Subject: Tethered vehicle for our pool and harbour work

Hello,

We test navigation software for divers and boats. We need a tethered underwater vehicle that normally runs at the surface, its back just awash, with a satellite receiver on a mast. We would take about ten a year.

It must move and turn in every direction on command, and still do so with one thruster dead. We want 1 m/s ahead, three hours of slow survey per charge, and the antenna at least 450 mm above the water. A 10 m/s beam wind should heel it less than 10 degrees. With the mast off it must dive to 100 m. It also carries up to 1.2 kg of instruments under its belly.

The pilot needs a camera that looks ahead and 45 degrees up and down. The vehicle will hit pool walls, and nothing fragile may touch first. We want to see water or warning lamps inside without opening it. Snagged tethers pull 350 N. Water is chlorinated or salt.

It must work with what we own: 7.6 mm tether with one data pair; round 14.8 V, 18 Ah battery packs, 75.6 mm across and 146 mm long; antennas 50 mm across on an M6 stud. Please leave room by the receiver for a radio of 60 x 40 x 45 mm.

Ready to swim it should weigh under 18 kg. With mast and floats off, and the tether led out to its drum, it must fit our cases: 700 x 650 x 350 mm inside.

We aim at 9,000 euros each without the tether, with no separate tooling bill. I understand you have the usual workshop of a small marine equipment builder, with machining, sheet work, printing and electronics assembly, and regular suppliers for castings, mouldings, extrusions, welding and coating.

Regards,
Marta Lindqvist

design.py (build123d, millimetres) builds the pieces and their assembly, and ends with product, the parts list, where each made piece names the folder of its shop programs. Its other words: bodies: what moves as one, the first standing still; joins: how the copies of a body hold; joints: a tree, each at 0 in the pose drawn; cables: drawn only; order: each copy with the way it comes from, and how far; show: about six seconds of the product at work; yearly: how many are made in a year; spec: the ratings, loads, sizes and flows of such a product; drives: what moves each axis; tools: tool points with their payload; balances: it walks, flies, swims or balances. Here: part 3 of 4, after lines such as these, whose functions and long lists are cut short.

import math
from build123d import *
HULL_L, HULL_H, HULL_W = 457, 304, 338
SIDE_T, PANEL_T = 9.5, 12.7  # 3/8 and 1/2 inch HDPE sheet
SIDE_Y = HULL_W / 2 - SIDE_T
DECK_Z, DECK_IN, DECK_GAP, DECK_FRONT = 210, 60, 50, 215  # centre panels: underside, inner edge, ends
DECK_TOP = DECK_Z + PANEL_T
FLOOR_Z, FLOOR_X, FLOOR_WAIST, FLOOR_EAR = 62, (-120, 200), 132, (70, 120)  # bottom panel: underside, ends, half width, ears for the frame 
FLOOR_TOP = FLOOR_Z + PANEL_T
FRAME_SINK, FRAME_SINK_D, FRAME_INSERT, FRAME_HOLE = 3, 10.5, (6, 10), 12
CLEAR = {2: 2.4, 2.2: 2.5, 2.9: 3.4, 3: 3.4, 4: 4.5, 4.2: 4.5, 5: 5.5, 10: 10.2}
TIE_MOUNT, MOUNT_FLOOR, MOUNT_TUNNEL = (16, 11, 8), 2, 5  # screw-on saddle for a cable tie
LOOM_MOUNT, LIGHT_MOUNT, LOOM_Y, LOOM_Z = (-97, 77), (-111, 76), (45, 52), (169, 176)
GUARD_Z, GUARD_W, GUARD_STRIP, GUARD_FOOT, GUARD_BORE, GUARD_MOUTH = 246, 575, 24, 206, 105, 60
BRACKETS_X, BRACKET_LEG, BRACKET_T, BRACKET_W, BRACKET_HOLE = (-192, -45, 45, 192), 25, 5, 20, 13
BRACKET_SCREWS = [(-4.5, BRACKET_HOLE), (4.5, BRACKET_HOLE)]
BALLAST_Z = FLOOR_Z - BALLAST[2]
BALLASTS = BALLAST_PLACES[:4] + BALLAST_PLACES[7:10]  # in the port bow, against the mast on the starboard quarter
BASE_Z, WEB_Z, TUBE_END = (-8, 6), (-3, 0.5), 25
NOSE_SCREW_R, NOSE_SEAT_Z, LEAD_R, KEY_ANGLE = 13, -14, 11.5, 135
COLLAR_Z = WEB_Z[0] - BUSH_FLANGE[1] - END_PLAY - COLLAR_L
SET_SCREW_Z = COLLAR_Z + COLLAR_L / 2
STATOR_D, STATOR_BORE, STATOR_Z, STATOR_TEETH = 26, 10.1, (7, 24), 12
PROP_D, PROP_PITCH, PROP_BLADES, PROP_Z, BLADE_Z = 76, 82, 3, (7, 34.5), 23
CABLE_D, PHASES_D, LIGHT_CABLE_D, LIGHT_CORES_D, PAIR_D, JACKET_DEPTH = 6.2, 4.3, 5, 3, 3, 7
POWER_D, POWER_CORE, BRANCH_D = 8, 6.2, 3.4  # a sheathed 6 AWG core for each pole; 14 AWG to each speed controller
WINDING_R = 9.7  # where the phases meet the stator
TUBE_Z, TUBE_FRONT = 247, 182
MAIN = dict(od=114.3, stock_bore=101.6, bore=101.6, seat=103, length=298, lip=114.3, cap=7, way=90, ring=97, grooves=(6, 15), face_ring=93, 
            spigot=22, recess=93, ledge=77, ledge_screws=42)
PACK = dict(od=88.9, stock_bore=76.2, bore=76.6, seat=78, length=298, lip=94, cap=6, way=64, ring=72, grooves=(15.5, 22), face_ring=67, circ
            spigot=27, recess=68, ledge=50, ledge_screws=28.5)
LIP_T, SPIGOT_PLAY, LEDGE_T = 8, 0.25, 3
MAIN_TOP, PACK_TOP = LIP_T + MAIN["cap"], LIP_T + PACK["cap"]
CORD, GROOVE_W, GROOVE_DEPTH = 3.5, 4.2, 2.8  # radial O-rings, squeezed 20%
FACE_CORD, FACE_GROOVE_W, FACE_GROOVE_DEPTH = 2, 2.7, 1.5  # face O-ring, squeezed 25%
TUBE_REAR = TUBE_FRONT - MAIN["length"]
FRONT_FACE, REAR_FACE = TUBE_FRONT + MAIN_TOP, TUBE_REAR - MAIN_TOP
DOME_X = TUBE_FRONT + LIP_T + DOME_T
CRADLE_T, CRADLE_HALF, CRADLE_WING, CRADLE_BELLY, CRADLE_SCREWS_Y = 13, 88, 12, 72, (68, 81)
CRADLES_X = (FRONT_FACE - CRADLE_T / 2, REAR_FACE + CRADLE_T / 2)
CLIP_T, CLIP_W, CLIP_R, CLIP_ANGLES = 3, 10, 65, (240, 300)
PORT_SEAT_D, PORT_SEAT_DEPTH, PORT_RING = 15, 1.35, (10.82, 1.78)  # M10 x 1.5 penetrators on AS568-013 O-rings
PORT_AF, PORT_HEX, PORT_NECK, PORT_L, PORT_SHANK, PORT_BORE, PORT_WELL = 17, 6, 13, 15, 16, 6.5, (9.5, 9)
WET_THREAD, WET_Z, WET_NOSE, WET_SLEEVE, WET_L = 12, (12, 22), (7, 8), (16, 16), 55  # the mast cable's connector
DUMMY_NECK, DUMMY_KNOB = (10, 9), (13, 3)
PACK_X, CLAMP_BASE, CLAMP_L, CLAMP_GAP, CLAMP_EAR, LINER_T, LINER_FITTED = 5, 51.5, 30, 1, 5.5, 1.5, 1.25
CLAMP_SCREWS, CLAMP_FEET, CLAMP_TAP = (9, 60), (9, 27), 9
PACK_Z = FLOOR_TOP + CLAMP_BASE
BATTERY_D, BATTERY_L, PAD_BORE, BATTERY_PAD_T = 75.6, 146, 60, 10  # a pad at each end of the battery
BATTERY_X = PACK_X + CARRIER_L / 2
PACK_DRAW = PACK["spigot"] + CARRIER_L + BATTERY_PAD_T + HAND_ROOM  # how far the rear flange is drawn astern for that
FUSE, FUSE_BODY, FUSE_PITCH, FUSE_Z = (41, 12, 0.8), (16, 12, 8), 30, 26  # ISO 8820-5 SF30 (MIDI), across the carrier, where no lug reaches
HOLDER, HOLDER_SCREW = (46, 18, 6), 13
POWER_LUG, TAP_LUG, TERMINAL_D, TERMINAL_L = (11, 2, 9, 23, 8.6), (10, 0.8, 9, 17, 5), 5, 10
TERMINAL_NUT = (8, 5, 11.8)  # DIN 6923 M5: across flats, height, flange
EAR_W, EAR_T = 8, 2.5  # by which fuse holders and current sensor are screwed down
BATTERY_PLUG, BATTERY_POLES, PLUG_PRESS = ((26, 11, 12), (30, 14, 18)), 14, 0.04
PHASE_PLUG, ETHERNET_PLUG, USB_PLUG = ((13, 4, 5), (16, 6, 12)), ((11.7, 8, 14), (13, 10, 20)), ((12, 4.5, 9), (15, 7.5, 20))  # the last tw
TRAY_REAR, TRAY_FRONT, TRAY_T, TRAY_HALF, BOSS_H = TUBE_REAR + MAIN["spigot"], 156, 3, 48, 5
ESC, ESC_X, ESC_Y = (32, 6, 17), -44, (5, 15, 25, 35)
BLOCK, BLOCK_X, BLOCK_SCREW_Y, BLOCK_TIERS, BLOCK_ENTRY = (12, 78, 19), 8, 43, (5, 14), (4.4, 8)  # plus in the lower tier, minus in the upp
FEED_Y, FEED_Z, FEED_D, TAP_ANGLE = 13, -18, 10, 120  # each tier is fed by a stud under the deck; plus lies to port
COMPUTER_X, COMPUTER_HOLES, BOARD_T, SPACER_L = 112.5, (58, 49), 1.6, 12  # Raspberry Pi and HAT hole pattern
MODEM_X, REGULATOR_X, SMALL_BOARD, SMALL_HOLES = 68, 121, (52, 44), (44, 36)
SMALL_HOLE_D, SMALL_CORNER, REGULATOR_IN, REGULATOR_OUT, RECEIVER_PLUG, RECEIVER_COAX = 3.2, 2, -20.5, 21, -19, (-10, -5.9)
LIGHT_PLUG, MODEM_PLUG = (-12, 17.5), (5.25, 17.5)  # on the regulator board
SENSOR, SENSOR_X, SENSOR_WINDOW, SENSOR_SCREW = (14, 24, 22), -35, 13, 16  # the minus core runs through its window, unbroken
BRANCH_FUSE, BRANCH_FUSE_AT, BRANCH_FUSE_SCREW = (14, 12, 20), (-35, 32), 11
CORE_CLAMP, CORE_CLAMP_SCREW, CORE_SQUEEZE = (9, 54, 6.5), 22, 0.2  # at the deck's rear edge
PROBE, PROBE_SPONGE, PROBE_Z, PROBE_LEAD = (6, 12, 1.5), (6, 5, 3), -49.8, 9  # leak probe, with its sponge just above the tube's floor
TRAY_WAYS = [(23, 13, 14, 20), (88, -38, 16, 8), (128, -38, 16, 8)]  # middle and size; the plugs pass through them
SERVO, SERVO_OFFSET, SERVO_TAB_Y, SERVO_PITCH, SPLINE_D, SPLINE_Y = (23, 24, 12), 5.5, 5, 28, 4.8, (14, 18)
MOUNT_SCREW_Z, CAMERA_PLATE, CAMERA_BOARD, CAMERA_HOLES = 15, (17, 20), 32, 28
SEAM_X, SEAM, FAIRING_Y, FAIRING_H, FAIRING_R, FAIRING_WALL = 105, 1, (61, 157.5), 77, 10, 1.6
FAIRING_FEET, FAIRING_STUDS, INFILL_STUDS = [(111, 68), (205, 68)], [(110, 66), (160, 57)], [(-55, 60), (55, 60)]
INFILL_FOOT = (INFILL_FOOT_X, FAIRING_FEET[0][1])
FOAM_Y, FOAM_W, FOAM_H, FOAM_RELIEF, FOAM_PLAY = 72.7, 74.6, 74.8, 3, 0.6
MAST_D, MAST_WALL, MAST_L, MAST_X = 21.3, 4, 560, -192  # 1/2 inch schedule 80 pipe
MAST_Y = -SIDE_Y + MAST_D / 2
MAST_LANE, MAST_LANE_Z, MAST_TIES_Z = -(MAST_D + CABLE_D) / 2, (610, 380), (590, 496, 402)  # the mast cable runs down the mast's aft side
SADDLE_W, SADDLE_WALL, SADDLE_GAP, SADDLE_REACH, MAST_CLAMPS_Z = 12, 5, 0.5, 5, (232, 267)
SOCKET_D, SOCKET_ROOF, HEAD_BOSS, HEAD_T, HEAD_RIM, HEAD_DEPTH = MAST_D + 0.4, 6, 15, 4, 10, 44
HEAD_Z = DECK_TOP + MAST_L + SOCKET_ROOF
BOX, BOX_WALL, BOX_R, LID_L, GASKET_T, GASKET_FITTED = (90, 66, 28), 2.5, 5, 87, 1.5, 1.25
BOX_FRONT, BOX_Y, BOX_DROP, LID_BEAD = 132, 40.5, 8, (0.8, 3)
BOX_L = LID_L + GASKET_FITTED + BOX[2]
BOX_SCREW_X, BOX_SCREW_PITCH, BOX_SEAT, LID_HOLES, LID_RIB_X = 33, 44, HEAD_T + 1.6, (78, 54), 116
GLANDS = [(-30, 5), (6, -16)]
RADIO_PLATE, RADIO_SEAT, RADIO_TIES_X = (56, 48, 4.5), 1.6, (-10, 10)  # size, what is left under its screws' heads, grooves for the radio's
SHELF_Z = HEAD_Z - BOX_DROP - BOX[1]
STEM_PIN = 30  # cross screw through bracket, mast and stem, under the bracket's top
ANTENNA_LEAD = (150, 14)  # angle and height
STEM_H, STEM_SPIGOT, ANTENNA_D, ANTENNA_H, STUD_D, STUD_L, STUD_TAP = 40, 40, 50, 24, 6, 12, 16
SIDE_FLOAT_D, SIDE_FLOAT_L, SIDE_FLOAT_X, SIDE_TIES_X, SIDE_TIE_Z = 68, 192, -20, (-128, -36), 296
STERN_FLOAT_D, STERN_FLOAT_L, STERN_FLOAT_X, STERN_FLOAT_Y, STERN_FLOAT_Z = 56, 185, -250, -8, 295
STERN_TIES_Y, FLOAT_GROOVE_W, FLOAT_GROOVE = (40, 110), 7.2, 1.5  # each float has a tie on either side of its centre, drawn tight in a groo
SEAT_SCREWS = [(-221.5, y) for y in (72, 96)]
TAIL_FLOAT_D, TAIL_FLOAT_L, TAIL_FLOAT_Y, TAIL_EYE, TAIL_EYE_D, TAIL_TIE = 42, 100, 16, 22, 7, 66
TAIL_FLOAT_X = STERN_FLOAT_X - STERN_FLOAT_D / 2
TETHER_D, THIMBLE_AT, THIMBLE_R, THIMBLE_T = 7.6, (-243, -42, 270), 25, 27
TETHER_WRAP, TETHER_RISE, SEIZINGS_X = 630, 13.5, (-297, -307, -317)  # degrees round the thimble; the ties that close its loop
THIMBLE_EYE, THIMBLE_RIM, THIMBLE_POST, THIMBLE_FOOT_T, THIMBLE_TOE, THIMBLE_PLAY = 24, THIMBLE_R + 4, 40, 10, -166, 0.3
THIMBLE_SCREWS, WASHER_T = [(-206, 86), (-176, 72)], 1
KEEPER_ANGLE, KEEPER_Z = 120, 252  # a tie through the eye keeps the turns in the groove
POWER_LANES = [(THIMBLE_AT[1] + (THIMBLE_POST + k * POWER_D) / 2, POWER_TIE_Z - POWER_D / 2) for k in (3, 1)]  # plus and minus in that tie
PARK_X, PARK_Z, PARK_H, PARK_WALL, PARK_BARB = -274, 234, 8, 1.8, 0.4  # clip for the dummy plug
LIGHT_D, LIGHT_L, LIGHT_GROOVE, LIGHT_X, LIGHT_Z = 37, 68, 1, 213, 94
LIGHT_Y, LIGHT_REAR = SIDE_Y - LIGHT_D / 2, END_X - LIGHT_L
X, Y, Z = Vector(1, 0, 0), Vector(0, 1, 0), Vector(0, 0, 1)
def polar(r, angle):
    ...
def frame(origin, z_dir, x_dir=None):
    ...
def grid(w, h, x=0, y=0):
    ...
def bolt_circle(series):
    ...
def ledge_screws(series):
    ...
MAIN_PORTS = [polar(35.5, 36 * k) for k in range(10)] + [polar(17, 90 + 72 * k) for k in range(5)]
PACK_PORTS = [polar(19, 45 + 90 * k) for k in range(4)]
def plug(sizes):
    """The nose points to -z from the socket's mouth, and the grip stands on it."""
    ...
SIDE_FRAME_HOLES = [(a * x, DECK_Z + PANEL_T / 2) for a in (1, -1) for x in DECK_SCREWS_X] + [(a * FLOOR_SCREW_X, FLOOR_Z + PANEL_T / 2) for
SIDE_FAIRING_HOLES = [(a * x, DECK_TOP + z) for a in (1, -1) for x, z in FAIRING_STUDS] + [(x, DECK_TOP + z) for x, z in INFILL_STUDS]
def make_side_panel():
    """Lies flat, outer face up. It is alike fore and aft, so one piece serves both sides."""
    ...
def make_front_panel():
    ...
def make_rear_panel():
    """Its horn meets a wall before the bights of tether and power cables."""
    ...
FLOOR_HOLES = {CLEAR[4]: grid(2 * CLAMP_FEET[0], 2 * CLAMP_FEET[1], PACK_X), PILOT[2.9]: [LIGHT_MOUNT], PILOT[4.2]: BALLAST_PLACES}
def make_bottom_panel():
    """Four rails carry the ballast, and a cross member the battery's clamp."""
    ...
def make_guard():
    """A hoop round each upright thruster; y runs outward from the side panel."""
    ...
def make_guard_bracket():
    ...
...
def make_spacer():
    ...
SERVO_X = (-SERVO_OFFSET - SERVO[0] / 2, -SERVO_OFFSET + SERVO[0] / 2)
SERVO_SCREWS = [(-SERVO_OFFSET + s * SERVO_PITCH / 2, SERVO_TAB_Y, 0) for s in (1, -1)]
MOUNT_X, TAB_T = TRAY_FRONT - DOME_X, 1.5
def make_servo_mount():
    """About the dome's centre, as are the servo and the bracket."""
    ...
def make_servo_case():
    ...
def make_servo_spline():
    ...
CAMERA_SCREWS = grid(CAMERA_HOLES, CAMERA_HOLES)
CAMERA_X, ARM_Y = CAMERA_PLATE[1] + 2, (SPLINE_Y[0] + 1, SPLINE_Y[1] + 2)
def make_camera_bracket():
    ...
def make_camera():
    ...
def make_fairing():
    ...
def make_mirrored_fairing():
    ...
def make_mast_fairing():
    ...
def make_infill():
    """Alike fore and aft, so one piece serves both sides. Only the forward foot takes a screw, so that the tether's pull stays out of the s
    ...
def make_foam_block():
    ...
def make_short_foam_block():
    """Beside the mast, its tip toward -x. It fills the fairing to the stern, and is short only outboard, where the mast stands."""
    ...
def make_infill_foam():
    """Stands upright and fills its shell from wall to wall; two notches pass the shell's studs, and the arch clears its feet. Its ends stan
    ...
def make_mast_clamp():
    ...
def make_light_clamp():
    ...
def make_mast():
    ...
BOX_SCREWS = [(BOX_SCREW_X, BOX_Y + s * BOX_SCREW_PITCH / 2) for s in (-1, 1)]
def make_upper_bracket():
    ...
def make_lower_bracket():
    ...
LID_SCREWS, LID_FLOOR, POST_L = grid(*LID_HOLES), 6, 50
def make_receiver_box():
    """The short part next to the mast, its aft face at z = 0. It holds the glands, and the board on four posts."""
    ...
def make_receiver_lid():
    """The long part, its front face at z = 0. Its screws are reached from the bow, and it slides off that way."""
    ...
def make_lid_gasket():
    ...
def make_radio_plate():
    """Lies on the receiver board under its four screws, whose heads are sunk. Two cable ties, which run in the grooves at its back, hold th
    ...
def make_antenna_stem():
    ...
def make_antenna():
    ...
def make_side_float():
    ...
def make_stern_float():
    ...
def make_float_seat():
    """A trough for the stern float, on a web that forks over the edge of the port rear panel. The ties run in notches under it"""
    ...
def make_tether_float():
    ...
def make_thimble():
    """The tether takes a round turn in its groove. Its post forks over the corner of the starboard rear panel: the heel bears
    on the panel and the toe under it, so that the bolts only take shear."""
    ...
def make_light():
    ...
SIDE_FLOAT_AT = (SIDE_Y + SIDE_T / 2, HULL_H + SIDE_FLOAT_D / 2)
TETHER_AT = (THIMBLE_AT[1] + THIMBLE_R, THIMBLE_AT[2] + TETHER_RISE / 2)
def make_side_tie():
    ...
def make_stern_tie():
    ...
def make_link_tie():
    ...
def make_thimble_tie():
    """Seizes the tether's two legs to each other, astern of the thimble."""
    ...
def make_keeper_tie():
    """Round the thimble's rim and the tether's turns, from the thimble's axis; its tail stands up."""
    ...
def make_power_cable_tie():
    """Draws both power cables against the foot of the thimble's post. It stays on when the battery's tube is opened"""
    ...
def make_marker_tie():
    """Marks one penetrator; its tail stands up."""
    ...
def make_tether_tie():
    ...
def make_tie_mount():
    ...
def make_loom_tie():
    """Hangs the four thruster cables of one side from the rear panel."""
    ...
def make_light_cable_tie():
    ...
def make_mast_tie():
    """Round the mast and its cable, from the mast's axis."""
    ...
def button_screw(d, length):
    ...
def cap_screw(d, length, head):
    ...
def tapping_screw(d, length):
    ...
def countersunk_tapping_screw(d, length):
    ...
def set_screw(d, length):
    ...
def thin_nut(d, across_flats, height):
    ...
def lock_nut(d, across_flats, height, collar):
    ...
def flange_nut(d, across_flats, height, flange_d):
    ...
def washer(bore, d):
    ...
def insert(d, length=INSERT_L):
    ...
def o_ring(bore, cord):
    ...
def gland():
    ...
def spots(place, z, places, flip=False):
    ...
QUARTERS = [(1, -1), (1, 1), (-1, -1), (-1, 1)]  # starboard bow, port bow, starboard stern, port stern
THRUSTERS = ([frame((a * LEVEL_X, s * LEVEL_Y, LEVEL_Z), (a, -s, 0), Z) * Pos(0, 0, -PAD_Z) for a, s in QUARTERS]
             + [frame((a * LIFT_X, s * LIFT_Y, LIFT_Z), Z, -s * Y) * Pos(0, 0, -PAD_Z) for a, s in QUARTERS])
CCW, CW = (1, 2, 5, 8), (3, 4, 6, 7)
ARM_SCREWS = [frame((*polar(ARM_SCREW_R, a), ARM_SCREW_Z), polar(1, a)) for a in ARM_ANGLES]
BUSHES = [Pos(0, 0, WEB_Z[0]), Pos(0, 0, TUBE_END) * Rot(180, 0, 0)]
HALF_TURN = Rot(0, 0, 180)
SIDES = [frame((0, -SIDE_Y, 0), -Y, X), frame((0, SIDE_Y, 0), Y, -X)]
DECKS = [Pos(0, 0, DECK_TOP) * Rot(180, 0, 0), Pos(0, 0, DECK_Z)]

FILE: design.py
GUARDS = [HALF_TURN * Pos(0, HULL_W / 2, GUARD_Z), Pos(0, HULL_W / 2, GUARD_Z)]
BRACKETS = [guard * Pos(x, 0, 0) * Rot(0, 180, 0) for guard in GUARDS for x in BRACKETS_X]
MAIN_ENDS = [frame((TUBE_FRONT, 0, TUBE_Z), X, Y), frame((TUBE_REAR, 0, TUBE_Z), -X, -Y)]
PACK_ENDS = [frame((PACK_X + a * PACK["length"] / 2, 0, PACK_Z), a * X, a * Y) for a in (1, -1)]
CLIPPED = [k for k in range(MAIN["screws"]) if 360 * k / MAIN["screws"] in CLIP_ANGLES]
PORTS = spots(MAIN_ENDS[1], MAIN_TOP, MAIN_PORTS) + spots(PACK_ENDS[1], PACK_TOP, PACK_PORTS)
PORT_NUTS = spots(MAIN_ENDS[1], LIP_T, MAIN_PORTS) + spots(PACK_ENDS[1], LIP_T, PACK_PORTS)
VALVE_PORTS, SENSOR_PORT, BLANK_PORT, MAST_PORT, LIGHT_PORT, TETHER_PORT = (2, 16), 10, 18, 3, 12, 13
THRUSTER_PORTS, FEED_PORTS, PACK_FEED_PORTS = (0, 5, 9, 6, 1, 4, 14, 11), (7, 8), (17, 15)  # the feeds: plus, minus
MARKED_PORT = THRUSTER_PORTS[5]
CABLE_PORTS = sorted(THRUSTER_PORTS + FEED_PORTS + PACK_FEED_PORTS + (LIGHT_PORT, TETHER_PORT))
PACK_TUBE, BATTERY = PACK_ENDS[1] * Rot(180, 0, 0), frame((BATTERY_X, 0, PACK_Z), X, Y)
CLAMPS = [frame((PACK_X, 0, PACK_Z), X, Y), frame((PACK_X, 0, PACK_Z), X, -Y)]
TRAY, TILT = Pos(0, 0, TUBE_Z), Pos(DOME_X, 0, TUBE_Z)
HAT_Z, HANGING = BOSS_H + BOARD_T + SPACER_L, Rot(180, 0, 0)
CARRIER = frame((PACK_X - PACK["length"] / 2 + PACK["spigot"], 0, PACK_Z), X, Y)
FUSE_HOLDER = CARRIER * frame((0, HOLDER_Y, FUSE_Z), Y, X)
FUSE_LUGS = [FUSE_HOLDER * Pos(u, v, HOLDER[2] + FUSE[2]) * Rot(0, 0, angle) for (u, v), angle in zip(FUSE_STUDS, (90, -90))]  # to the penetrator, from the plug
POWER_LUG_PLACES, TAP_LUG_PLACES = FUSE_LUGS + [TRAY * place for place in FEED_LUGS], [TRAY * place for place in TAP_LUGS]
TERMINALS = [place * Pos(0, 0, POWER_LUG[1]) for place in FUSE_LUGS] + [place * Pos(0, 0, TAP_LUG[1]) for place in TAP_LUG_PLACES]
ESCS = [TRAY * Pos(ESC_X, s * y, 0) for s in (-1, 1) for y in ESC_Y]
COMPUTER, MODEM = TRAY * Pos(COMPUTER_X, 0, BOSS_H), TRAY * Pos(MODEM_X, 0, UNDER_Z) * Rot(180, 0, 0)
LEAK_PROBE = TRAY * frame((PROBE_X, 0, PROBE_Z), X, Y)
JACKS = [COMPUTER * COMPUTER_JACK, MODEM * MODEM_JACK]
ON_DECK = Pos(0, 0, DECK_TOP)
INFILL_FOAMS = [ON_DECK * place * Pos(0, sum(FAIRING_Y) / 2) for place in (HALF_TURN, Pos())]
FOAMS = [frame((0, s * (FOAM_Y + FOAM_W * (a == s)), DECK_TOP), -a * Y, a * X) for a, s in QUARTERS]
MAST, HEAD, SHELF = (Pos(MAST_X, MAST_Y, z) for z in (DECK_TOP, HEAD_Z, SHELF_Z))
BOX_AT = HEAD * frame((BOX_FRONT, BOX_Y, -BOX_DROP - BOX[1] / 2), -X, -Y)
RECEIVER_Z = BOX_L - POST_L - BOARD_T
MAST_CLAMPS = [Pos(MAST_X, -SIDE_Y, z) for z in MAST_CLAMPS_Z]
LIGHT_CLAMPS = [frame((LIGHT_X, s * SIDE_Y, LIGHT_Z), X, s * Z) for s in (-1, 1)]
TIE_MOUNTS = [frame((LOOM_MOUNT[0], s * LOOM_MOUNT[1], DECK_Z), -Z, X) for s in (-1, 1)] + [Pos(*LIGHT_MOUNT, FLOOR_TOP)]
SADDLE_HOLES = [place * frame((k * (d / 2 + SADDLE_REACH), 0, 0), -Y) for places, d in ((MAST_CLAMPS, MAST_D), (LIGHT_CLAMPS, LIGHT_D)) for place in places
                for k in (1, -1)]

if __name__ == "__main__":
    side_panel, front_panel, rear_panel, guard, guard_bracket = make_side_panel(), make_front_panel(), make_rear_panel(), make_guard(), make_guard_bracket()
    ballast, cradle, clip, clamp_half, clamp_liner = make_ballast(), make_cradle(), make_clip(), make_clamp_half(), make_clamp_liner()
    nozzle, motor_base, nose_cone, propeller_cw, propeller_ccw = make_nozzle(), make_motor_base(), make_nose_cone(), make_propeller_cw(), make_propeller_ccw()
    sleeve_bearing, shaft, rotor_disc, collar = make_sleeve_bearing(), make_shaft(), make_rotor_disc(), make_collar()
    stator, magnet_ring, motor_potting = make_stator(), make_magnet_ring(), make_motor_potting()
    phase_plug, ethernet_plug, usb_plug = plug(PHASE_PLUG), plug(ETHERNET_PLUG), plug(USB_PLUG)
    main_flange, battery_flange, battery_pad = make_main_flange(), make_battery_flange(), make_battery_pad()
    penetrator, cable_potting, locking_cord, relief_valve = make_penetrator(), potting(CABLE_D, PHASES_D), make_locking_cord(), make_relief_valve()
    speed_controller, spacer, power_lug, tap_lug = make_speed_controller(), make_spacer(), lug(POWER_LUG, POWER_CORE), lug(TAP_LUG, BRANCH_D)
    mirrored_fairing, infill, foam_block, infill_foam = make_mirrored_fairing(), make_infill(), make_foam_block(), make_infill_foam()
    mast_clamp, light_clamp, light, side_tie, stern_tie = make_mast_clamp(), make_light_clamp(), make_light(), make_side_tie(), make_stern_tie()
    m3 = {length: button_screw(3, length) for length in (8, 10, 16, 18)}
    m4 = {length: button_screw(4, length) for length in (14, 16, 18)}
    m5, m3_cap = {length: button_screw(5, length) for length in (16, 35)}, {length: cap_screw(3, length, 5.5) for length in (12, 16)}
    st29, st22 = {length: tapping_screw(2.9, length) for length in (9.5, 13, 16, 19)}, {length: tapping_screw(2.2, length) for length in (6.5, 22)}
    terminal_nut = flange_nut(TERMINAL_D, *TERMINAL_NUT)
    tie_mount, loom_tie, mast_tie, m5_washer = make_tie_mount(), make_loom_tie(), make_mast_tie(), washer(5.3, 10)
    ballast_screw, thimble_tie, m5_nut = countersunk_tapping_screw(4.2, 19), make_thimble_tie(), lock_nut(5, 8, 4.7, 1.5)
    arm_screw, roof_screw, collar_screw = countersunk_tapping_screw(2.9, 13), countersunk_tapping_screw(2.9, 16), set_screw(3, 3)
    insert_m3, insert_m4, insert_m5 = insert(3), insert(4), insert(5, FRAME_INSERT[1])
    port_nut, gland_nut, cable_gland = thin_nut(10, 16, 5), thin_nut(12, 18, 6), gland()
    main_seal, pack_seal, port_seal = o_ring(MAIN["ring"], CORD), o_ring(PACK["ring"], CORD), o_ring(*PORT_RING)
    main_face_seal, pack_face_seal = o_ring(MAIN["face_ring"], FACE_CORD), o_ring(PACK["face_ring"], FACE_CORD)
    face_seal_z = LIP_T - FACE_GROOVE_DEPTH / 2

    assembly = Compound(children=[
        *[place * side_panel for place in SIDES],  # Side panel
        *[place * front_panel for place in DECKS],  # Front panel
        *[place * rear_panel for place in DECKS],  # Rear panel
        Pos(0, 0, FLOOR_Z) * make_bottom_panel(),  # Bottom panel-1
        *[p * insert_m5 for side in SIDES for p in spots(side, 0, SIDE_FRAME_HOLES)],  # Frame insert
        *[p * m5[16] for side in SIDES for p in spots(side, SIDE_T - FRAME_SINK, SIDE_FRAME_HOLES)],  # Frame screw
        *[place * guard for place in GUARDS],  # Guard
        *[place * guard_bracket for place in BRACKETS],  # Guard bracket
        *[place * frame((0, BRACKET_T, BRACKET_HOLE), Y) * m4[14] for place in BRACKETS],  # Bracket screw
        *[p * st29[16] for place in BRACKETS for p in spots(place, BRACKET_T, BRACKET_SCREWS)],  # Guard screw
        *[Pos(x, y, BALLAST_Z) * ballast for x, y in BALLASTS],  # Ballast
        *[frame((x, y, BALLAST_Z), -Z) * ballast_screw for x, y in BALLASTS],  # Ballast screw
        *[end * Pos(0, 0, MAIN_TOP) * cradle for end in MAIN_ENDS],  # Cradle
        *[Pos(x, s * y, DECK_TOP) * m4[18] for x in CRADLES_X for s in (-1, 1) for y in CRADLE_SCREWS_Y],  # Cradle screw

        *[t * nozzle for t in THRUSTERS],  # Nozzle
        *[t * frame(p, X) * insert_m3 for t in THRUSTERS for p in PAD_INSERTS],  # Pad insert
        *[t * motor_base for t in THRUSTERS],  # Motor base
        *[t * p * sleeve_bearing for t in THRUSTERS for p in BUSHES],  # Sleeve bearing
        *[t * stator for t in THRUSTERS],  # Stator
        *[t * motor_potting for t in THRUSTERS],  # Motor potting
        *[t * magnet_ring for t in THRUSTERS],  # Magnet rotor
        *[t * rotor_disc for t in THRUSTERS],  # Rotor disc
        *[t * shaft for t in THRUSTERS],  # Shaft
        *[t * Pos(0, 0, COLLAR_Z) * Rot(0, 0, KEY_ANGLE) * collar for t in THRUSTERS],  # Collar
        *[t * frame((*polar(SHAFT_RUN + 3, KEY_ANGLE), SET_SCREW_Z), polar(1, KEY_ANGLE)) * collar_screw for t in THRUSTERS],  # Collar screw
        *[THRUSTERS[n - 1] * propeller_cw for n in CW],  # Propeller CW
        *[THRUSTERS[n - 1] * propeller_ccw for n in CCW],  # Propeller CCW
        *[p * m3[8] for t in THRUSTERS for p in spots(t, PROP_Z[1], PROP_SCREWS)],  # Hub screw
        *[t * p * arm_screw for t in THRUSTERS for p in ARM_SCREWS],  # Arm screw
        *[t * nose_cone for t in THRUSTERS],  # Nose cone
        *[p * st29[13] for t in THRUSTERS for p in spots(t, NOSE_SEAT_Z, NOSE_SCREWS, True)],  # Nose screw
        *[t * frame(p, X) * Pos(0, 0, PANEL_T) * m3[18] for t in THRUSTERS[:4] for p in PAD_INSERTS],  # Deck pad screw
        *[t * frame(p, X) * Pos(0, 0, SIDE_T) * m3[16] for t in THRUSTERS[4:] for p in PAD_INSERTS],  # Side pad screw

        frame((TUBE_REAR, 0, TUBE_Z), X, Y) * make_main_tube(),  # Main tube-1
        *[end * main_flange for end in MAIN_ENDS],  # Main flange
        *[end * Pos(0, 0, -z) * main_seal for end in MAIN_ENDS for z in MAIN["grooves"]],  # Main O-ring
        *[end * Pos(0, 0, face_seal_z) * main_face_seal for end in MAIN_ENDS],  # Main face O-ring
        MAIN_ENDS[0] * Pos(0, 0, LIP_T) * make_dome(),  # Dome-1
        MAIN_ENDS[0] * Pos(0, 0, LIP_T) * make_dome_ring(),  # Dome ring-1
        MAIN_ENDS[1] * Pos(0, 0, LIP_T) * make_rear_cap(),  # Rear cap-1
        *[p * m3_cap[12] for end in MAIN_ENDS for k, p in enumerate(spots(end, MAIN_TOP, bolt_circle(MAIN))) if k not in CLIPPED],  # Cap screw
        *[p * m3_cap[12] for end in PACK_ENDS for p in spots(end, PACK_TOP, bolt_circle(PACK))],  # Cap screw
        *[end * Rot(0, 0, a) * Pos(CLIP_R - CLIP_PITCH / 2, 0, MAIN_TOP) * clip for end in MAIN_ENDS for a in CLIP_ANGLES],  # Clip
        *[p * m3_cap[16] for end in MAIN_ENDS for p in spots(end, MAIN_TOP + CLIP_T, [bolt_circle(MAIN)[k] for k in CLIPPED] + CLIP_HOLES)],  # Clip screw
        *[PORTS[k] * penetrator for k in CABLE_PORTS],  # Penetrator
        *[PORTS[k] * cable_potting for k in THRUSTER_PORTS],  # Cable potting
        *[PORTS[k] * potting(POWER_D, POWER_CORE) for k in FEED_PORTS + PACK_FEED_PORTS],  # Power cable potting
        PORTS[LIGHT_PORT] * potting(LIGHT_CABLE_D, LIGHT_CORES_D),  # Light cable potting-1
        PORTS[TETHER_PORT] * potting(TETHER_D, PAIR_D),  # Tether potting-1
        PORTS[BLANK_PORT] * make_blank(),  # Blank-1
        PORTS[MAST_PORT] * make_mast_socket(),  # Mast socket-1
        PORTS[MAST_PORT] * make_mast_plug(),  # Mast plug-1
        Pos(PARK_X, THIMBLE_AT[1], PARK_Z + PARK_H - SLEEVE_END - DUMMY_NECK[1]) * make_dummy_plug(),  # Dummy plug-1
        *[PORTS[k] * relief_valve for k in VALVE_PORTS],  # Relief valve
        PORTS[SENSOR_PORT] * make_pressure_sensor(),  # Pressure sensor-1
        *[port * Pos(0, 0, -PORT_SEAT_DEPTH / 2) * port_seal for port in PORTS],  # Port O-ring
        *[place * Pos(0, 0, -5) * port_nut for place in PORT_NUTS],  # Port nut

        PACK_TUBE * make_battery_tube(),  # Battery tube-1
        *[PACK_TUBE * Pos(0, 0, z) * locking_cord for z in LOCK_PLACES],  # Locking cord
        *[end * battery_flange for end in PACK_ENDS],  # Battery flange
        *[end * Pos(0, 0, -z) * pack_seal for end in PACK_ENDS for z in PACK["grooves"]],  # Battery O-ring
        *[end * Pos(0, 0, face_seal_z) * pack_face_seal for end in PACK_ENDS],  # Battery face O-ring
        PACK_ENDS[0] * Pos(0, 0, LIP_T) * make_plain_cap(),  # Plain cap-1
        PACK_ENDS[1] * Pos(0, 0, LIP_T) * make_battery_cap(),  # Battery cap-1
        BATTERY * make_battery(),  # Battery-1
        BATTERY * BATTERY_SOCKET * plug(BATTERY_PLUG),  # Battery plug-1
        *[BATTERY * Pos(0, 0, z) * battery_pad for z in (BATTERY_L / 2, -BATTERY_L / 2 - BATTERY_PAD_T)],  # Battery pad
        CARRIER * make_fuse_carrier(),  # Fuse carrier-1
        *[p * insert_m3 for p in spots(PACK_ENDS[1], -PACK["spigot"], ledge_screws(PACK))],  # Carrier insert
        *[p * m3[10] for p in spots(PACK_ENDS[1], LEDGE_T - PACK["spigot"], ledge_screws(PACK))],  # Carrier screw
        FUSE_HOLDER * make_fuse_holder(),  # Fuse holder-1
        *[p * st29[9.5] for p in spots(FUSE_HOLDER, EAR_T, HOLDER_SCREWS)],  # Holder screw
        FUSE_HOLDER * Pos(0, 0, HOLDER[2]) * make_main_fuse(),  # Main fuse-1
        *[place * power_lug for place in POWER_LUG_PLACES],  # Power lug
        *[place * tap_lug for place in TAP_LUG_PLACES],  # Tap lug
        *[place * terminal_nut for place in TERMINALS],  # Terminal nut
        *[place * clamp_half for place in CLAMPS],  # Clamp half
        *[place * clamp_liner for place in CLAMPS],  # Clamp liner
        *[place * frame((-CLAMP_SCREWS[1], -CLAMP_GAP / 2 - CLAMP_EAR, k * CLAMP_SCREWS[0]), -Y) * m3_cap[12] for place in CLAMPS for k in (1, -1)],  # Clamp screw
        *[p * m4[18] for p in spots(Pos(), FLOOR_Z, FLOOR_HOLES[CLEAR[4]], True)],  # Clamp foot screw

        TRAY * make_tray(),  # Tray-1
        *[p * insert_m3 for p in spots(MAIN_ENDS[1], -MAIN["spigot"], ledge_screws(MAIN))],  # Tray insert
        *[p * m3[10] for p in spots(MAIN_ENDS[1], LEDGE_T - MAIN["spigot"], ledge_screws(MAIN))],  # Tray screw
        *[place * speed_controller for place in ESCS],  # Speed controller
        *[place * PHASE_SOCKET * phase_plug for place in ESCS],  # Phase plug
        TRAY * Pos(BLOCK_X, 0, 0) * make_terminal_block(),  # Terminal block-1
        *[p * st29[9.5] for p in spots(TRAY, 3, BLOCK_SCREWS)],  # Block screw
        TRAY * Pos(SENSOR_X, -FEED_Y, UNDER_Z) * HANGING * make_current_sensor(),  # Current sensor-1
        TRAY * Pos(*BRANCH_FUSE_AT, UNDER_Z) * HANGING * make_branch_fuse(),  # Branch fuse-1
        *[p * st29[9.5] for p in spots(TRAY, UNDER_Z - EAR_T, UNIT_SCREWS, True)],  # Holder screw
        TRAY * Pos(CORE_CLAMP_X, 0, FEED_Z) * HANGING * make_core_clamp(),  # Core clamp-1
        *[p * st29[13] for p in spots(TRAY, FEED_Z - CORE_CLAMP[2], CORE_CLAMP_SCREWS, True)],  # Core clamp screw
        LEAK_PROBE * make_leak_probe(),  # Leak probe-1
        COMPUTER * make_computer(),  # Computer-1
        *[mouth * ethernet_plug for mouth in JACKS],  # Ethernet plug
        *[COMPUTER * mouth * usb_plug for mouth in USB_SOCKETS],  # USB plug
        *[p * spacer for p in spots(TRAY, BOSS_H + BOARD_T, COMPUTER_SCREWS)],  # Spacer
        TRAY * Pos(COMPUTER_X, 0, HAT_Z) * make_autopilot(),  # Autopilot-1
        *[p * st22[22] for p in spots(TRAY, HAT_Z + BOARD_T, COMPUTER_SCREWS)],  # Stack screw
        MODEM * make_tether_interface(),  # Tether interface-1
        TRAY * Pos(REGULATOR_X, 0, UNDER_Z) * Rot(180, 0, 0) * make_regulator_board(),  # Regulator board-1
        *[p * st29[9.5] for p in spots(TRAY, UNDER_Z - BOARD_T, UNDER_SCREWS, True)],  # Board screw
        TILT * make_servo_mount(),  # Servo mount-1
        *[TRAY * frame(p, X) * Pos(0, 0, 3) * st29[9.5] for p in MOUNT_SCREWS],  # Mount screw
        TILT * make_servo_case(),  # Tilt servo-1
        TILT * make_servo_spline(),  # Tilt servo spline-1
        *[TILT * frame(p, Y) * Pos(0, 0, TAB_T) * st22[6.5] for p in SERVO_SCREWS],  # Servo screw
        TILT * make_camera_bracket(),  # Camera bracket-1
        TILT * frame((0, ARM_Y[1], 0), Y) * cap_screw(2, 6, 3.8),  # Spline screw-1
        TILT * frame((CAMERA_X, 0, 0), X, Y) * make_camera(),  # Camera-1
        *[TILT * frame((CAMERA_X + BOARD_T, u, v), X) * st22[6.5] for u, v in CAMERA_SCREWS],  # Camera screw

        ON_DECK * make_fairing(),  # Fairing-1
        *[ON_DECK * place * mirrored_fairing for place in (Pos(), HALF_TURN)],  # Mirrored fairing
        ON_DECK * HALF_TURN * make_mast_fairing(),  # Mast fairing-1
        *[ON_DECK * place * infill for place in (HALF_TURN, Pos())],  # Infill
        *[FOAMS[k] * foam_block for k in (0, 1, 3)],  # Foam block
        FOAMS[0] * make_short_foam_block(),  # Short foam block-1
        *[place * infill_foam for place in INFILL_FOAMS],  # Infill foam
        *[frame((a * x, s * y, DECK_Z), -Z) * st29[19] for a, s in QUARTERS for x, y in FAIRING_FEET],  # Fairing screw
        *[p * st29[19] for side in SIDES for p in spots(side, SIDE_T, SIDE_FAIRING_HOLES)],  # Fairing screw
        *[frame((INFILL_FOOT[0], s * INFILL_FOOT[1], DECK_Z), -Z) * st29[19] for s in (-1, 1)],  # Fairing screw

        MAST * make_mast(),  # Mast-1
        *[place * mast_clamp for place in MAST_CLAMPS],  # Mast clamp
        *[place * light_clamp for place in LIGHT_CLAMPS],  # Light clamp
        *[p * Pos(0, 0, -SADDLE_GAP) * insert_m4 for p in SADDLE_HOLES],  # Saddle insert
        *[p * Pos(0, 0, SIDE_T) * m4[16] for p in SADDLE_HOLES],  # Saddle screw
        *[frame((LIGHT_REAR, s * LIGHT_Y, LIGHT_Z), X) * light for s in (-1, 1)],  # Light
        HEAD * make_upper_bracket(),  # Upper bracket-1
        SHELF * make_lower_bracket(),  # Lower bracket-1
        HEAD * frame((-HEAD_BOSS, 0, -STEM_PIN), -X) * st29[19],  # Stem screw-1
        BOX_AT * Pos(0, 0, BOX_L) * Rot(0, 180, 0) * make_receiver_box(),  # Receiver box-1
        BOX_AT * Pos(0, 0, LID_L - (GASKET_T - GASKET_FITTED) / 2) * make_lid_gasket(),  # Lid gasket-1
        BOX_AT * make_receiver_lid(),  # Receiver lid-1
        *[p * st29[16] for p in spots(BOX_AT, LID_L - LID_FLOOR, LID_SCREWS, True)],  # Lid screw
        *[p * cable_gland for p in spots(BOX_AT, BOX_L, GLANDS)],  # Gland
        *[p * gland_nut for p in spots(BOX_AT, BOX_L - BOX_WALL, GLANDS, True)],  # Gland nut
        BOX_AT * Pos(0, 0, RECEIVER_Z) * make_receiver_board(),  # Receiver board-1
        BOX_AT * Pos(0, 0, RECEIVER_Z - RADIO_PLATE[2]) * make_radio_plate(),  # Radio plate-1
        *[p * st29[9.5] for p in spots(BOX_AT, RECEIVER_Z - RADIO_SEAT, grid(*SMALL_HOLES), True)],  # Board screw
        *[p * roof_screw for p in spots(HEAD, 0, BOX_SCREWS)],  # Roof screw
        *[p * st29[13] for p in spots(SHELF, -BOX_SEAT, BOX_SCREWS, True)],  # Box screw
        HEAD * make_antenna_stem(),  # Antenna stem-1
        HEAD * Pos(0, 0, STEM_H) * make_antenna(),  # Antenna-1

        frame((SIDE_FLOAT_X, *SIDE_FLOAT_AT), -X) * make_side_float(),  # Side float-1
        *[frame((x, 0, 0), X, Y) * side_tie for x in SIDE_TIES_X],  # Side tie
        make_float_seat(),  # Float seat-1
        *[Pos(x, y, z) * m5_washer for z in (DECK_Z - THIMBLE_FOOT_T - WASHER_T, DECK_TOP) for x, y in SEAT_SCREWS],  # Seat washer
        *[Pos(x, y, DECK_TOP + WASHER_T) * m5[35] for x, y in SEAT_SCREWS],  # Seat screw
        *[frame((x, y, DECK_Z - THIMBLE_FOOT_T - WASHER_T), -Z) * m5_nut for x, y in SEAT_SCREWS],  # Seat nut
        frame((STERN_FLOAT_X, STERN_FLOAT_Y, STERN_FLOAT_Z), Y) * make_stern_float(),  # Stern float-1
        *[frame((0, y, 0), -Y, X) * stern_tie for y in STERN_TIES_Y],  # Stern tie
        frame((TAIL_FLOAT_X, TAIL_FLOAT_Y, STERN_FLOAT_Z), -X, Z) * make_tether_float(),  # Tether float-1
        frame((0, TAIL_FLOAT_Y, 0), -Y, X) * make_link_tie(),  # Link tie-1
        frame((TAIL_FLOAT_X - TAIL_TIE, 0, 0), X, Y) * make_tether_tie(),  # Tether tie-1
        Pos(THIMBLE_AT) * make_thimble(),  # Thimble-1
        *[frame((x, *TETHER_AT), X, Y) * thimble_tie for x in SEIZINGS_X],  # Thimble tie
        Pos(*THIMBLE_AT[:2], 0) * Rot(0, 0, KEEPER_ANGLE) * Rot(90, 0, 0) * make_keeper_tie(),  # Keeper tie-1
        PORTS[MARKED_PORT] * Pos(0, 0, (PORT_HEX + PORT_L) / 2) * make_marker_tie(),  # Marker tie-1
        *[Pos(x, -y, z) * m5_washer for z in (DECK_Z - THIMBLE_FOOT_T - WASHER_T, DECK_TOP) for x, y in THIMBLE_SCREWS],  # Thimble washer
        *[Pos(x, -y, DECK_TOP + WASHER_T) * m5[35] for x, y in THIMBLE_SCREWS],  # Thimble screw
        *[frame((x, -y, DECK_Z - THIMBLE_FOOT_T - WASHER_T), -Z) * m5_nut for x, y in THIMBLE_SCREWS],  # Thimble nut
        *[place * tie_mount for place in TIE_MOUNTS],  # Tie mount
        *[place * Pos(0, 0, MOUNT_FLOOR) * st29[9.5] for place in TIE_MOUNTS],  # Tie mount screw

        *[frame((LOOM_MOUNT[0], 0, 0), s * X, s * Y) * loom_tie for s in (-1, 1)],  # Loom tie
        frame((LIGHT_MOUNT[0], 0, 0), X, Y) * make_light_cable_tie(),  # Light cable tie-1
        frame((THIMBLE_AT[0], 0, 0), X, Y) * make_power_cable_tie(),  # Power cable tie-1
        *[Pos(MAST_X, MAST_Y, z) * mast_tie for z in MAST_TIES_Z],  # Mast tie
    ])


# ---- Cables
def run(corners, radius, body="hull"):
    """A cable's points and directions along straight runs whose corners are rounded to radius."""
    corners = [Vector(c) for c in corners]
    ways = [(b - a).normalized() for a, b in zip(corners, corners[1:])]
    points = [(corners[0], ways[0])]
    for corner, before, after in zip(corners[1:], ways, ways[1:]):
        half = math.radians(before.get_angle(after)) / 2
        lead = radius * math.tan(half)
        if half > 0.01:
            middle = corner + (after - before).normalized() * radius * (1 / math.cos(half) - 1)
            points += [(corner - before * lead, before), (middle, (before + after).normalized()), (corner + after * lead, after)]
    points.append((corners[-1], ways[-1]))
    points = [p for p, last in zip(points, [None] + points) if last is None or (p[0] - last[0]).length > 0.8]
    return [[body, [round(v, 2) for v in at], [round(v, 4) for v in along]] for at, along in points]


def cable(d, colour, corners, radius=None):
    return {"d": d, "finish": f"{colour} rubber", "through": run(corners, radius or 3.3 * d)}


def leads(corners, radius=None, d=2, colours=("red", "black")):
    """Single cores that run side by side."""
    corners = [Vector(c) for c in corners]
    shifts = [Vector(1, 1, 1) * 0.8 * d] * len(corners)
    for end, inner in ((0, 1), (-1, -2)):
        along = (corners[inner] - corners[end]).normalized()
        shifts[end] = shifts[end] - along * shifts[end].dot(along)
    return [cable(d, colour, [c + shift * ((len(colours) - 1) / 2 - k) for c, shift in zip(corners, shifts)], radius) for k, colour in enumerate(colours)]


def at(place, *point):
    return (place * Pos(*point)).position


def tray(*corners):
    return [(x, y, TUBE_Z + z) for x, y, z in corners]


def port(k, x):
    """The point at x on the axis of a penetrator."""
    return Vector(x, PORTS[k].position.Y, PORTS[k].position.Z)


LANES = [(y, z) for y in LOOM_Y[::-1] for z in LOOM_Z]  # in the loom under the deck, a lane for each pair of thrusters
THRUSTER_SLOTS = (35, 35, 25, 25, 15, 15, 5, 5)
THRUSTER_TURNS = (-186, -186, -168, -168, -195, -195, -177, -177)
INSIDE_X, WELL_X = REAR_FACE + PORT_SHANK, REAR_FACE - PORT_L + JACKET_DEPTH


def tail(mouth, sizes, beyond=0):
    """Where the lead leaves the plug in this socket."""
    return at(mouth, 0, 0, sizes[1][2] + beyond)


def thruster_cable(k):
    """The jacket runs from resin to resin. The three cores go on to the winding and to their plug, and are drawn as one round"""
    (a, s), lane, t = QUARTERS[k % 4], LANES[k // 2], THRUSTERS[k]
    routes = [[(-12, *lane)],
              [(-62, 122, 176), (-62, *lane)],
              [(45, 192, 156), (45, 100, 156), (8, *lane)],
              [(-34, 192, 156), (-34, 120, 185), (-34, 45, 185), (-84, *lane)]]
    loom = [(x, s * y, z) for x, y, z in routes[k // 2] + [(THRUSTER_TURNS[k], *lane)]]
    outside = [at(t, LEAD_R, 0, WEB_Z[1]), at(t, LEAD_R, 0, -52 if k < 4 else -63), *loom, port(THRUSTER_PORTS[k], THRUSTER_TURNS[k])]
    mouth = TRAY * Pos(ESC_X, s * THRUSTER_SLOTS[k], 0) * PHASE_SOCKET
    inside = [port(THRUSTER_PORTS[k], INSIDE_X + 10), tail(mouth, PHASE_PLUG, 10), tail(mouth, PHASE_PLUG)]
    return [cable(CABLE_D, "black", outside + [port(THRUSTER_PORTS[k], WELL_X)]),
            cable(PHASES_D, "blue", [at(t, WINDING_R, 0, STATOR_Z[0]), *outside, *inside], 3.3 * CABLE_D)]


def controller_leads(y):
    """Each supply lead runs 30 clear to the block, and its ferrule enters 8."""
    header, top, end = COMPUTER_X - 26, HAT_Z + BOARD_T + 8, BLOCK_X - BLOCK[0] / 2 + BLOCK_ENTRY[1]
    return [*[cable(BRANCH_D, colour, tray((ESC_FRONT, y, z), (end, y, z))) for colour, z in zip(("red", "black"), BLOCK_TIERS)],
            cable(1.4, "white", tray((ESC_X + 8, y, ESC[2]), (ESC_X + 8, y, 28), (header - 30, y / 2, top + 8), (header, y / 2, top + 8), (header, y / 2, top)))]


def box(*corners):
    return [at(BOX_AT, *c) for c in corners]


def coil(centre, u, v, radius, angles, shift):
    """Points round a centre, in the plane of u and v; they move on by shift from the first angle to the last."""
    sweep = math.radians(angles[-1] - angles[0])
    return [["hull", [round(c, 2) for c in Vector(centre) + (u * x + v * y) * radius + shift * (a - angles[0]) / (angles[-1] - angles[0])],
             [round(c, 4) for c in ((v * x - u * y) * radius * sweep + shift).normalized()]] for a in angles for x, y in [polar(1, a)]]


SOCKET_Z, INLET_Z = (UNDER_Z - BOARD_T - height for height in (7, 11))  # the mouths of the regulator's outlets (JST XH) and of its inlet (JST VH)
SLACK_R, SLACK_Z = 19, 50  # a loop in each core lets the battery's flange and its carrier come 100 mm clear of the plug
POWER_BEND, POWER_LANE_X, POWER_PORT_X = 3.3 * POWER_D, -225, -165  # between these two places the cables cross from their tie to the rear cap's ports
POWER_TURN_X = at(PACK_ENDS[1], 0, 0, PACK_TOP + PORT_L).X - PACK_DRAW / 2 - POWER_BEND  # their bight rolls astern as the battery's flange is drawn out
FUSE_OUT, FUSE_IN, *FEED_ENDS = (at(place, POWER_LUG[2] + 1, 0, POWER_LUG[4] / 2) for place in POWER_LUG_PLACES)  # the cores' ends in their lugs
PLUS_TAP, MINUS_TAP = ([at(place, x, 0, TAP_LUG[4] / 2) for x in (TAP_LUG[2] + 1, TAP_LUG[3] + 7)] for place in TAP_LUG_PLACES)
BRANCH_FUSE_X, BRANCH_OUT_Z = BRANCH_FUSE_AT[0] + BRANCH_FUSE[0] / 2, UNDER_Z - BRANCH_FUSE[2] + 3


def slack(side, degrees):
    """A core from its pole of the battery plug and round its loop, which leads it outward."""
    start = tail(BATTERY * BATTERY_SOCKET, BATTERY_PLUG) + Y * side * BATTERY_POLES / 2
    centre = (at(CARRIER, 0, 0, SLACK_Z).X, start.Y, start.Z + SLACK_R)
    return [["hull", list(start), [-1, 0, 0]], *coil(centre, -Z, -X, SLACK_R, range(0, degrees + 1, 45), Y * side * (FUSE_PITCH - BATTERY_POLES) / 2)]


def power_cable(pole, colour, loop, corners):
    """One pole: its sheath between the housings, and its core, which runs unbroken from the battery tube to its lug on the terminal block."""
    pack, main, end = PACK_FEED_PORTS[pole], FEED_PORTS[pole], FEED_ENDS[pole]
    outside = [port(pack, POWER_TURN_X), *[(x, *POWER_LANES[pole]) for x in (POWER_TURN_X, POWER_LANE_X)], port(main, POWER_PORT_X)]
    inner_end = at(PORTS[pack], 0, 0, -PORT_SHANK)
    inside = run([*[point for _, point, _ in loop[-1:]], *corners, inner_end], SLACK_R)
    onward = [inner_end, *outside, port(main, INSIDE_X + 9), (ESC_REAR - 10, end.Y, end.Z), end]
    return [cable(POWER_D, "black", [at(PORTS[pack], 0, 0, PORT_L - JACKET_DEPTH), *outside, port(main, WELL_X)], POWER_BEND),
            {"d": POWER_CORE, "finish": f"{colour} rubber", "through": [*loop[:-1], *inside[:-1], *run(onward, POWER_BEND)]}]


def carrier(*corners):
    return [at(CARRIER, *c) for c in corners]


LIGHT_SOCKET, MODEM_SOCKET = ((REGULATOR_X + x, y) for x, y in (LIGHT_PLUG, MODEM_PLUG))
LIGHT_WAY = [(LIGHT_REAR, LIGHT_Y + 5, LIGHT_Z), (120, LIGHT_Y + 5, LIGHT_Z), (50, LIGHT_MOUNT[1], LIGHT_Z), (-150, LIGHT_MOUNT[1], LIGHT_Z), (-212, 56, 120),
             (-212, 26, 230), port(LIGHT_PORT, -178)]
LINK_Z = FLOOR_TOP + LIGHT_CABLE_D / 2 + 0.5  # the link between the lights passes under the battery tube
MAST_USB, CAMERA_USB = (COMPUTER * mouth for mouth in USB_SOCKETS)
SENSE_WAY, SUPPLY_WAY, HAT_SOCKET = TRAY_WAYS[1][:2], TRAY_WAYS[2][:2], (-26, HAT_Z + 4)
PROBE_WAY = (SENSE_WAY[0] + 6, SENSE_WAY[1] + 2)  # through the same slot as the current sensor's lead
TX, TY, TZ = THIMBLE_AT
INBOARD_Z = TETHER_AT[1] - TETHER_D

# Supply and signals
#   14.8 V, 60 A lasting and 132 A in bursts, to which the autopilot holds the motors (at their peak all eight would ask 211 A, and part the fuse in seconds):
#     battery with its protection > battery plug > main fuse 80 A (plus), still in the battery tube > two 6 AWG cables > current sensor (round minus) > terminal block
#     The fuse carries 60 A at three quarters of its rating, and 132 A for longer than the pack's 10 seconds
#   14.8 V, 30 A each: terminal block > 14 AWG leads > speed controllers 1 to 8 > phase plugs > three-core cables > stators; no brakes, no encoders
#   14.8 V, 3.2 A: plus stud > 14 AWG lead, 45 long > branch fuse 5 A > the regulator board's feed and the current sensor's voltage tap
#     No lead fits another's socket on that board: the feed has a two-pole JST VH (10 A); the outlets are JST XH of four (5 V), three (lights) and two poles
#   14.8 V, 2 A: regulator board, fuse F2 > light cable > port light > link > starboard light
#   14.8 V, 1 A: regulator board, fuse F1 > its converter, and 0.2 A on to the tether interface
#   5 V, 2.5 A: regulator board > autopilot > computer, tilt servo, pressure sensor; computer > USB > camera, and > mast socket > mast plug > receiver board
#   3.3 V, 0.1 A: receiver board > receiver, and by its coaxial lead > antenna
#   Signals: autopilot > white leads > speed controllers; autopilot > yellow lead > regulator board > lights' dimming
#     current sensor > grey lead > autopilot, which holds the thrusters to the battery's current and warns when its voltage is low
#     leak probe > two-core lead > the autopilot's leak input, which warns the pilot and brings the vehicle up
#   Link: tether > tether interface > Ethernet > computer
#   Stop: the pilot's disarm button stops the controllers through the tether, and they stop when their signal fails; the battery plug isolates the vehicle
cables = [  # the thin leads end at their sockets without their plugs
    *[part for k in range(8) for part in thruster_cable(k)],
    *[lead for s in (-1, 1) for y in ESC_Y for lead in controller_leads(s * y)],
    # plus, from the plug to the fuse and from the fuse on; minus passes over the fuse
    {"d": POWER_CORE, "finish": "red rubber", "through": [*slack(-1, 360), ["hull", list(FUSE_IN), [-1, 0, 0]]]},
    *power_cable(0, "red", [], [FUSE_OUT, FUSE_OUT - X * (POWER_LUG[3] - POWER_LUG[2])]),
    *power_cable(1, "black", slack(1, 405), carrier((FUSE_PITCH / 2, 3, FUSE_Z), (*PACK_PORTS[1], -10))),
    # the branch fuse's feed, the voltage tap behind it, and the current sensor's four-core lead to the autopilot
    cable(BRANCH_D, "red", [*PLUS_TAP, (BRANCH_FUSE_X, PLUS_TAP[1].Y, PLUS_TAP[1].Z)], 10.5),
    cable(1.4, "red", tray(*[(BRANCH_FUSE_X + u, y, BRANCH_OUT_Z) for u, y in ((0, 29), (6, 29), (6, -4), (0, -4))])),
    cable(2.4, "grey", tray((SENSOR_X, -FEED_Y - SENSOR[1] / 2, FEED_Z - 5), (SENSOR_X, -36, FEED_Z - 5), (-16, -39, -12), (14, -38, -12), (60, -33, -12),
                            (*SENSE_WAY, -12), (*SENSE_WAY, HAT_SOCKET[1]), (COMPUTER_X - 9, -37, HAT_SOCKET[1]), (COMPUTER_X - 9, *HAT_SOCKET)), 7.3),
    # feeds of the regulator and the tether interface; 5 V and the dimming signal between regulator and autopilot
    *[cable(2, colour, [*start, *tray((44, y, -32), (REGULATOR_X + REGULATOR_IN, y, -32), (REGULATOR_X + REGULATOR_IN, y, INLET_Z))])
      for colour, y, start in (("red", 2, tray((BRANCH_FUSE_X, 34, BRANCH_OUT_Z), (-14, 34, BRANCH_OUT_Z), (14, 22, -31))),
                               ("black", -2, [*MINUS_TAP, *tray((-4, -35, -31), (24, -24, -32))]))],
    *leads(tray((*MODEM_SOCKET, SOCKET_Z), (*MODEM_SOCKET, -28), (118, 27, -28), (104, 27, -15), (MODEM_X + 24, 17, -15), (MODEM_X + 12, 17, -15))),
    *leads(tray((REGULATOR_X + REGULATOR_OUT, 0, SOCKET_Z), (REGULATOR_X + REGULATOR_OUT, 0, -33), (*SUPPLY_WAY, -22), (*SUPPLY_WAY, HAT_SOCKET[1]),
                (COMPUTER_X + 2, -35, HAT_SOCKET[1]), (COMPUTER_X + 2, *HAT_SOCKET)), 6.5, 1.6, ("red", "black", "yellow")),
    # Ethernet, the tether's pair, pressure sensor, tilt servo, camera
    cable(3, "blue", [tail(JACKS[1], ETHERNET_PLUG), tail(JACKS[1], ETHERNET_PLUG, 10.5), tail(JACKS[0], ETHERNET_PLUG, 16), tail(JACKS[0], ETHERNET_PLUG)], 9.2),
    cable(PAIR_D, "white", [port(TETHER_PORT, WELL_X), port(TETHER_PORT, -107),
                            *tray((-90, -3, -22), (-68, -4, -35), (16, -9, -35), (MODEM_X - 24, -9, -15), (MODEM_X - 13, -9, -15))]),
    cable(1.6, "green", [port(SENSOR_PORT, INSIDE_X), port(SENSOR_PORT, -106),
                         *tray((-80, -6, 36), (-40, -4, 41), (COMPUTER_X - 10, 10, 41), (COMPUTER_X + 24, 14, 38), (COMPUTER_X + 24, 14, HAT_Z + BOARD_T + 5))]),
    *leads([at(TILT, SERVO_X[0] + 3, -SERVO[1] / 2, 0), at(TILT, SERVO_X[0] + 3, -24, 0),
            *tray((TRAY_FRONT + 8, -24, 12), (TRAY_FRONT - 8, -24, 12), (TRAY_FRONT - 8, -23, 34), (COMPUTER_X + 10, -23, 34),
                  (COMPUTER_X + 10, -23, HAT_Z + BOARD_T + 5))], 4.5, 1.2, ("orange", "red", "black")),
    {"d": 2.4, "finish": "black rubber", "through": [
        ["camera", list(at(TILT, CAMERA_X + 0.8, -CAMERA_BOARD / 2, 0)), [0, -1, 0]], ["camera", list(at(TILT, CAMERA_X - 9, -28, 0)), [-1, -0.3, 0]],
        *run([*tray((TRAY_FRONT + 2, -29, 16), (TRAY_FRONT - 12, -32, 14), (60, -32, 14), (28, -37, 18)), tail(CAMERA_USB, USB_PLUG, 10), tail(CAMERA_USB, USB_PLUG)], 7.5)]},
    # leak probe
    cable(1.6, "white", [at(LEAK_PROBE, 0, PROBE_LEAD, PROBE[2]),
                         *tray((40, 0, PROBE_Z + PROBE_LEAD), (*PROBE_WAY, -24), (*PROBE_WAY, 17), (COMPUTER_X - 13.5, -31, HAT_SOCKET[1]), (COMPUTER_X - 13.5, *HAT_SOCKET))]),
    # lights
    cable(LIGHT_CABLE_D, "black", [*LIGHT_WAY, port(LIGHT_PORT, WELL_X)]),
    cable(LIGHT_CORES_D, "black", [*LIGHT_WAY, port(LIGHT_PORT, -107), *tray((-90, 3, -22), (-68, 4, -36), (20, 12, -38), (*LIGHT_SOCKET, -34), (*LIGHT_SOCKET, SOCKET_Z))],
          3.3 * LIGHT_CABLE_D),
    cable(LIGHT_CABLE_D, "black", [(LIGHT_REAR, LIGHT_Y - 6, LIGHT_Z), (130, LIGHT_Y - 6, LIGHT_Z), (130, 60, LINK_Z), (130, -60, LINK_Z), (130, -LIGHT_Y, LIGHT_Z),
                                   (LIGHT_REAR, -LIGHT_Y, LIGHT_Z)]),
    # mast cable, from the receiver to its plug; the socket's lead to the computer; antenna lead
    {"d": CABLE_D, "finish": "black rubber", "through": run([
        *box((RECEIVER_PLUG, 0, BOX_L - POST_L + 6), (RECEIVER_PLUG, 0, BOX_L - POST_L + 13), (*GLANDS[0], BOX_L - 15), (*GLANDS[0], BOX_L + 44),
             (GLANDS[0][0], -48, BOX_L + 44)),
        *[(MAST_X + MAST_LANE, MAST_Y, z) for z in MAST_LANE_Z], at(PORTS[MAST_PORT], 0, 0, WET_L + 24), at(PORTS[MAST_PORT], 0, 0, WET_L)], 20)},
    cable(4, "black", [port(MAST_PORT, INSIDE_X), port(MAST_PORT, -104), *tray((-62, 0, 24), (14, 0, 24)), tail(MAST_USB, USB_PLUG, 8), tail(MAST_USB, USB_PLUG)]),
    cable(2.8, "black", [at(HEAD, *polar(ANTENNA_D / 2 + 3, ANTENNA_LEAD[0]), STEM_H + ANTENNA_LEAD[1]), at(HEAD, -30, 18, STEM_H + 11), at(HEAD, -35, 31, 29),
                         at(HEAD, -36, 40, 0), at(HEAD, -35, 39, -30),
                         *box((*GLANDS[1], BOX_L + 46), (*GLANDS[1], BOX_L - 16), (*RECEIVER_COAX, BOX_L - POST_L + 11), (*RECEIVER_COAX, BOX_L - POST_L + 2))], 11),
    # tether: a slack bight from its port, through the seizings, round the thimble and astern; only its first metre is drawn
    {"d": TETHER_D, "finish": "#e9e3b4 rubber", "through": [
        *run([port(TETHER_PORT, WELL_X), port(TETHER_PORT, -240), (-285, TETHER_AT[0], INBOARD_Z - 2 * THIMBLE_R), (-347, TETHER_AT[0], INBOARD_Z - 2 * THIMBLE_R),
              (-347, TETHER_AT[0], INBOARD_Z), (TX - 2 * THIMBLE_R, TETHER_AT[0], INBOARD_Z)], THIMBLE_R),
        *coil((TX - 2 * THIMBLE_R, TY, INBOARD_Z), Y, X, THIMBLE_R, (0, 45, 90), Z * (TETHER_D - TETHER_RISE))[1:-1],
        *coil((TX, TY, TZ - TETHER_RISE / 2), -X, -Y, THIMBLE_R, range(0, TETHER_WRAP + 1, 45), Z * TETHER_RISE),
        ["hull", [SEIZINGS_X[0], *TETHER_AT], [-1, 0, 0]], ["hull", [TAIL_FLOAT_X - TAIL_TIE, *TETHER_AT], [-1, 0, 0]],
        ["hull", [-425, 34, 285], [-1, 0.4, 0]], ["hull", [-495, -12, 285], [-0.6, -0.8, 0]], ["hull", [-600, -128, 285], [-0.8, -0.6, 0]]]},
]


# ---- The product
def named(piece, *numbers):
    return [f"{piece}-{n}" for n in numbers]


def batch(piece, k, size):
    """The k-th set, from 1, of a piece's copies."""
    return named(piece, *range((k - 1) * size + 1, k * size + 1))


def put(copies, direction=None, travel=40, **more):
    step = {"put": [copies] if isinstance(copies, str) else copies, **more}
    return step if direction is None else {**step, "from": [round(v, 6) for v in Vector(direction)], "travel": travel}


def group(name, *steps):
    return {"group": name, "steps": list(steps)}


def made(name, material, finish, **more):
    return {name: {"folder": name.lower().replace(" ", "_"), "material": material, "finish": finish, **more}}


def bought(name, what, finish, grams=None, **more):
    return {name: {"bought": what, "finish": finish, **({"grams": grams} if grams else {}), **more}}


def thread(male, d, pitch, start, end):
    return {"male": male, "d": d, "pitch": pitch, "from": list(start), "to": list(end)}


def terminal_threads(seats, way):
    return [thread(True, TERMINAL_D, 0.8, (x, y, z), (x, y, z + way * TERMINAL_L)) for x, y, z in seats]


ALU, STAINLESS, ACETAL = "aluminium 6061-T6", "stainless steel 316", "acetal (POM)"
BLACK, ANODISED, BLUE, WHITE = "#16181a plastic", "#1c1d20 anodised", "#8fb2e6 plastic", "#f2f4f4 plastic"
PORT_THREADS = [thread(True, 10, 1.5, (0, 0, PORT_THREAD_END), (0, 0, -PORT_SHANK))]
WET_THREADS = [thread(False, WET_THREAD, 1, (0, 0, WET_Z[0]), (0, 0, WET_Z[1]))]
MOTOR = "frameless sensorless brushless outrunner motor 2617, 12 slots, 14 poles, potted, 16 V 390 W 0.5 N m"
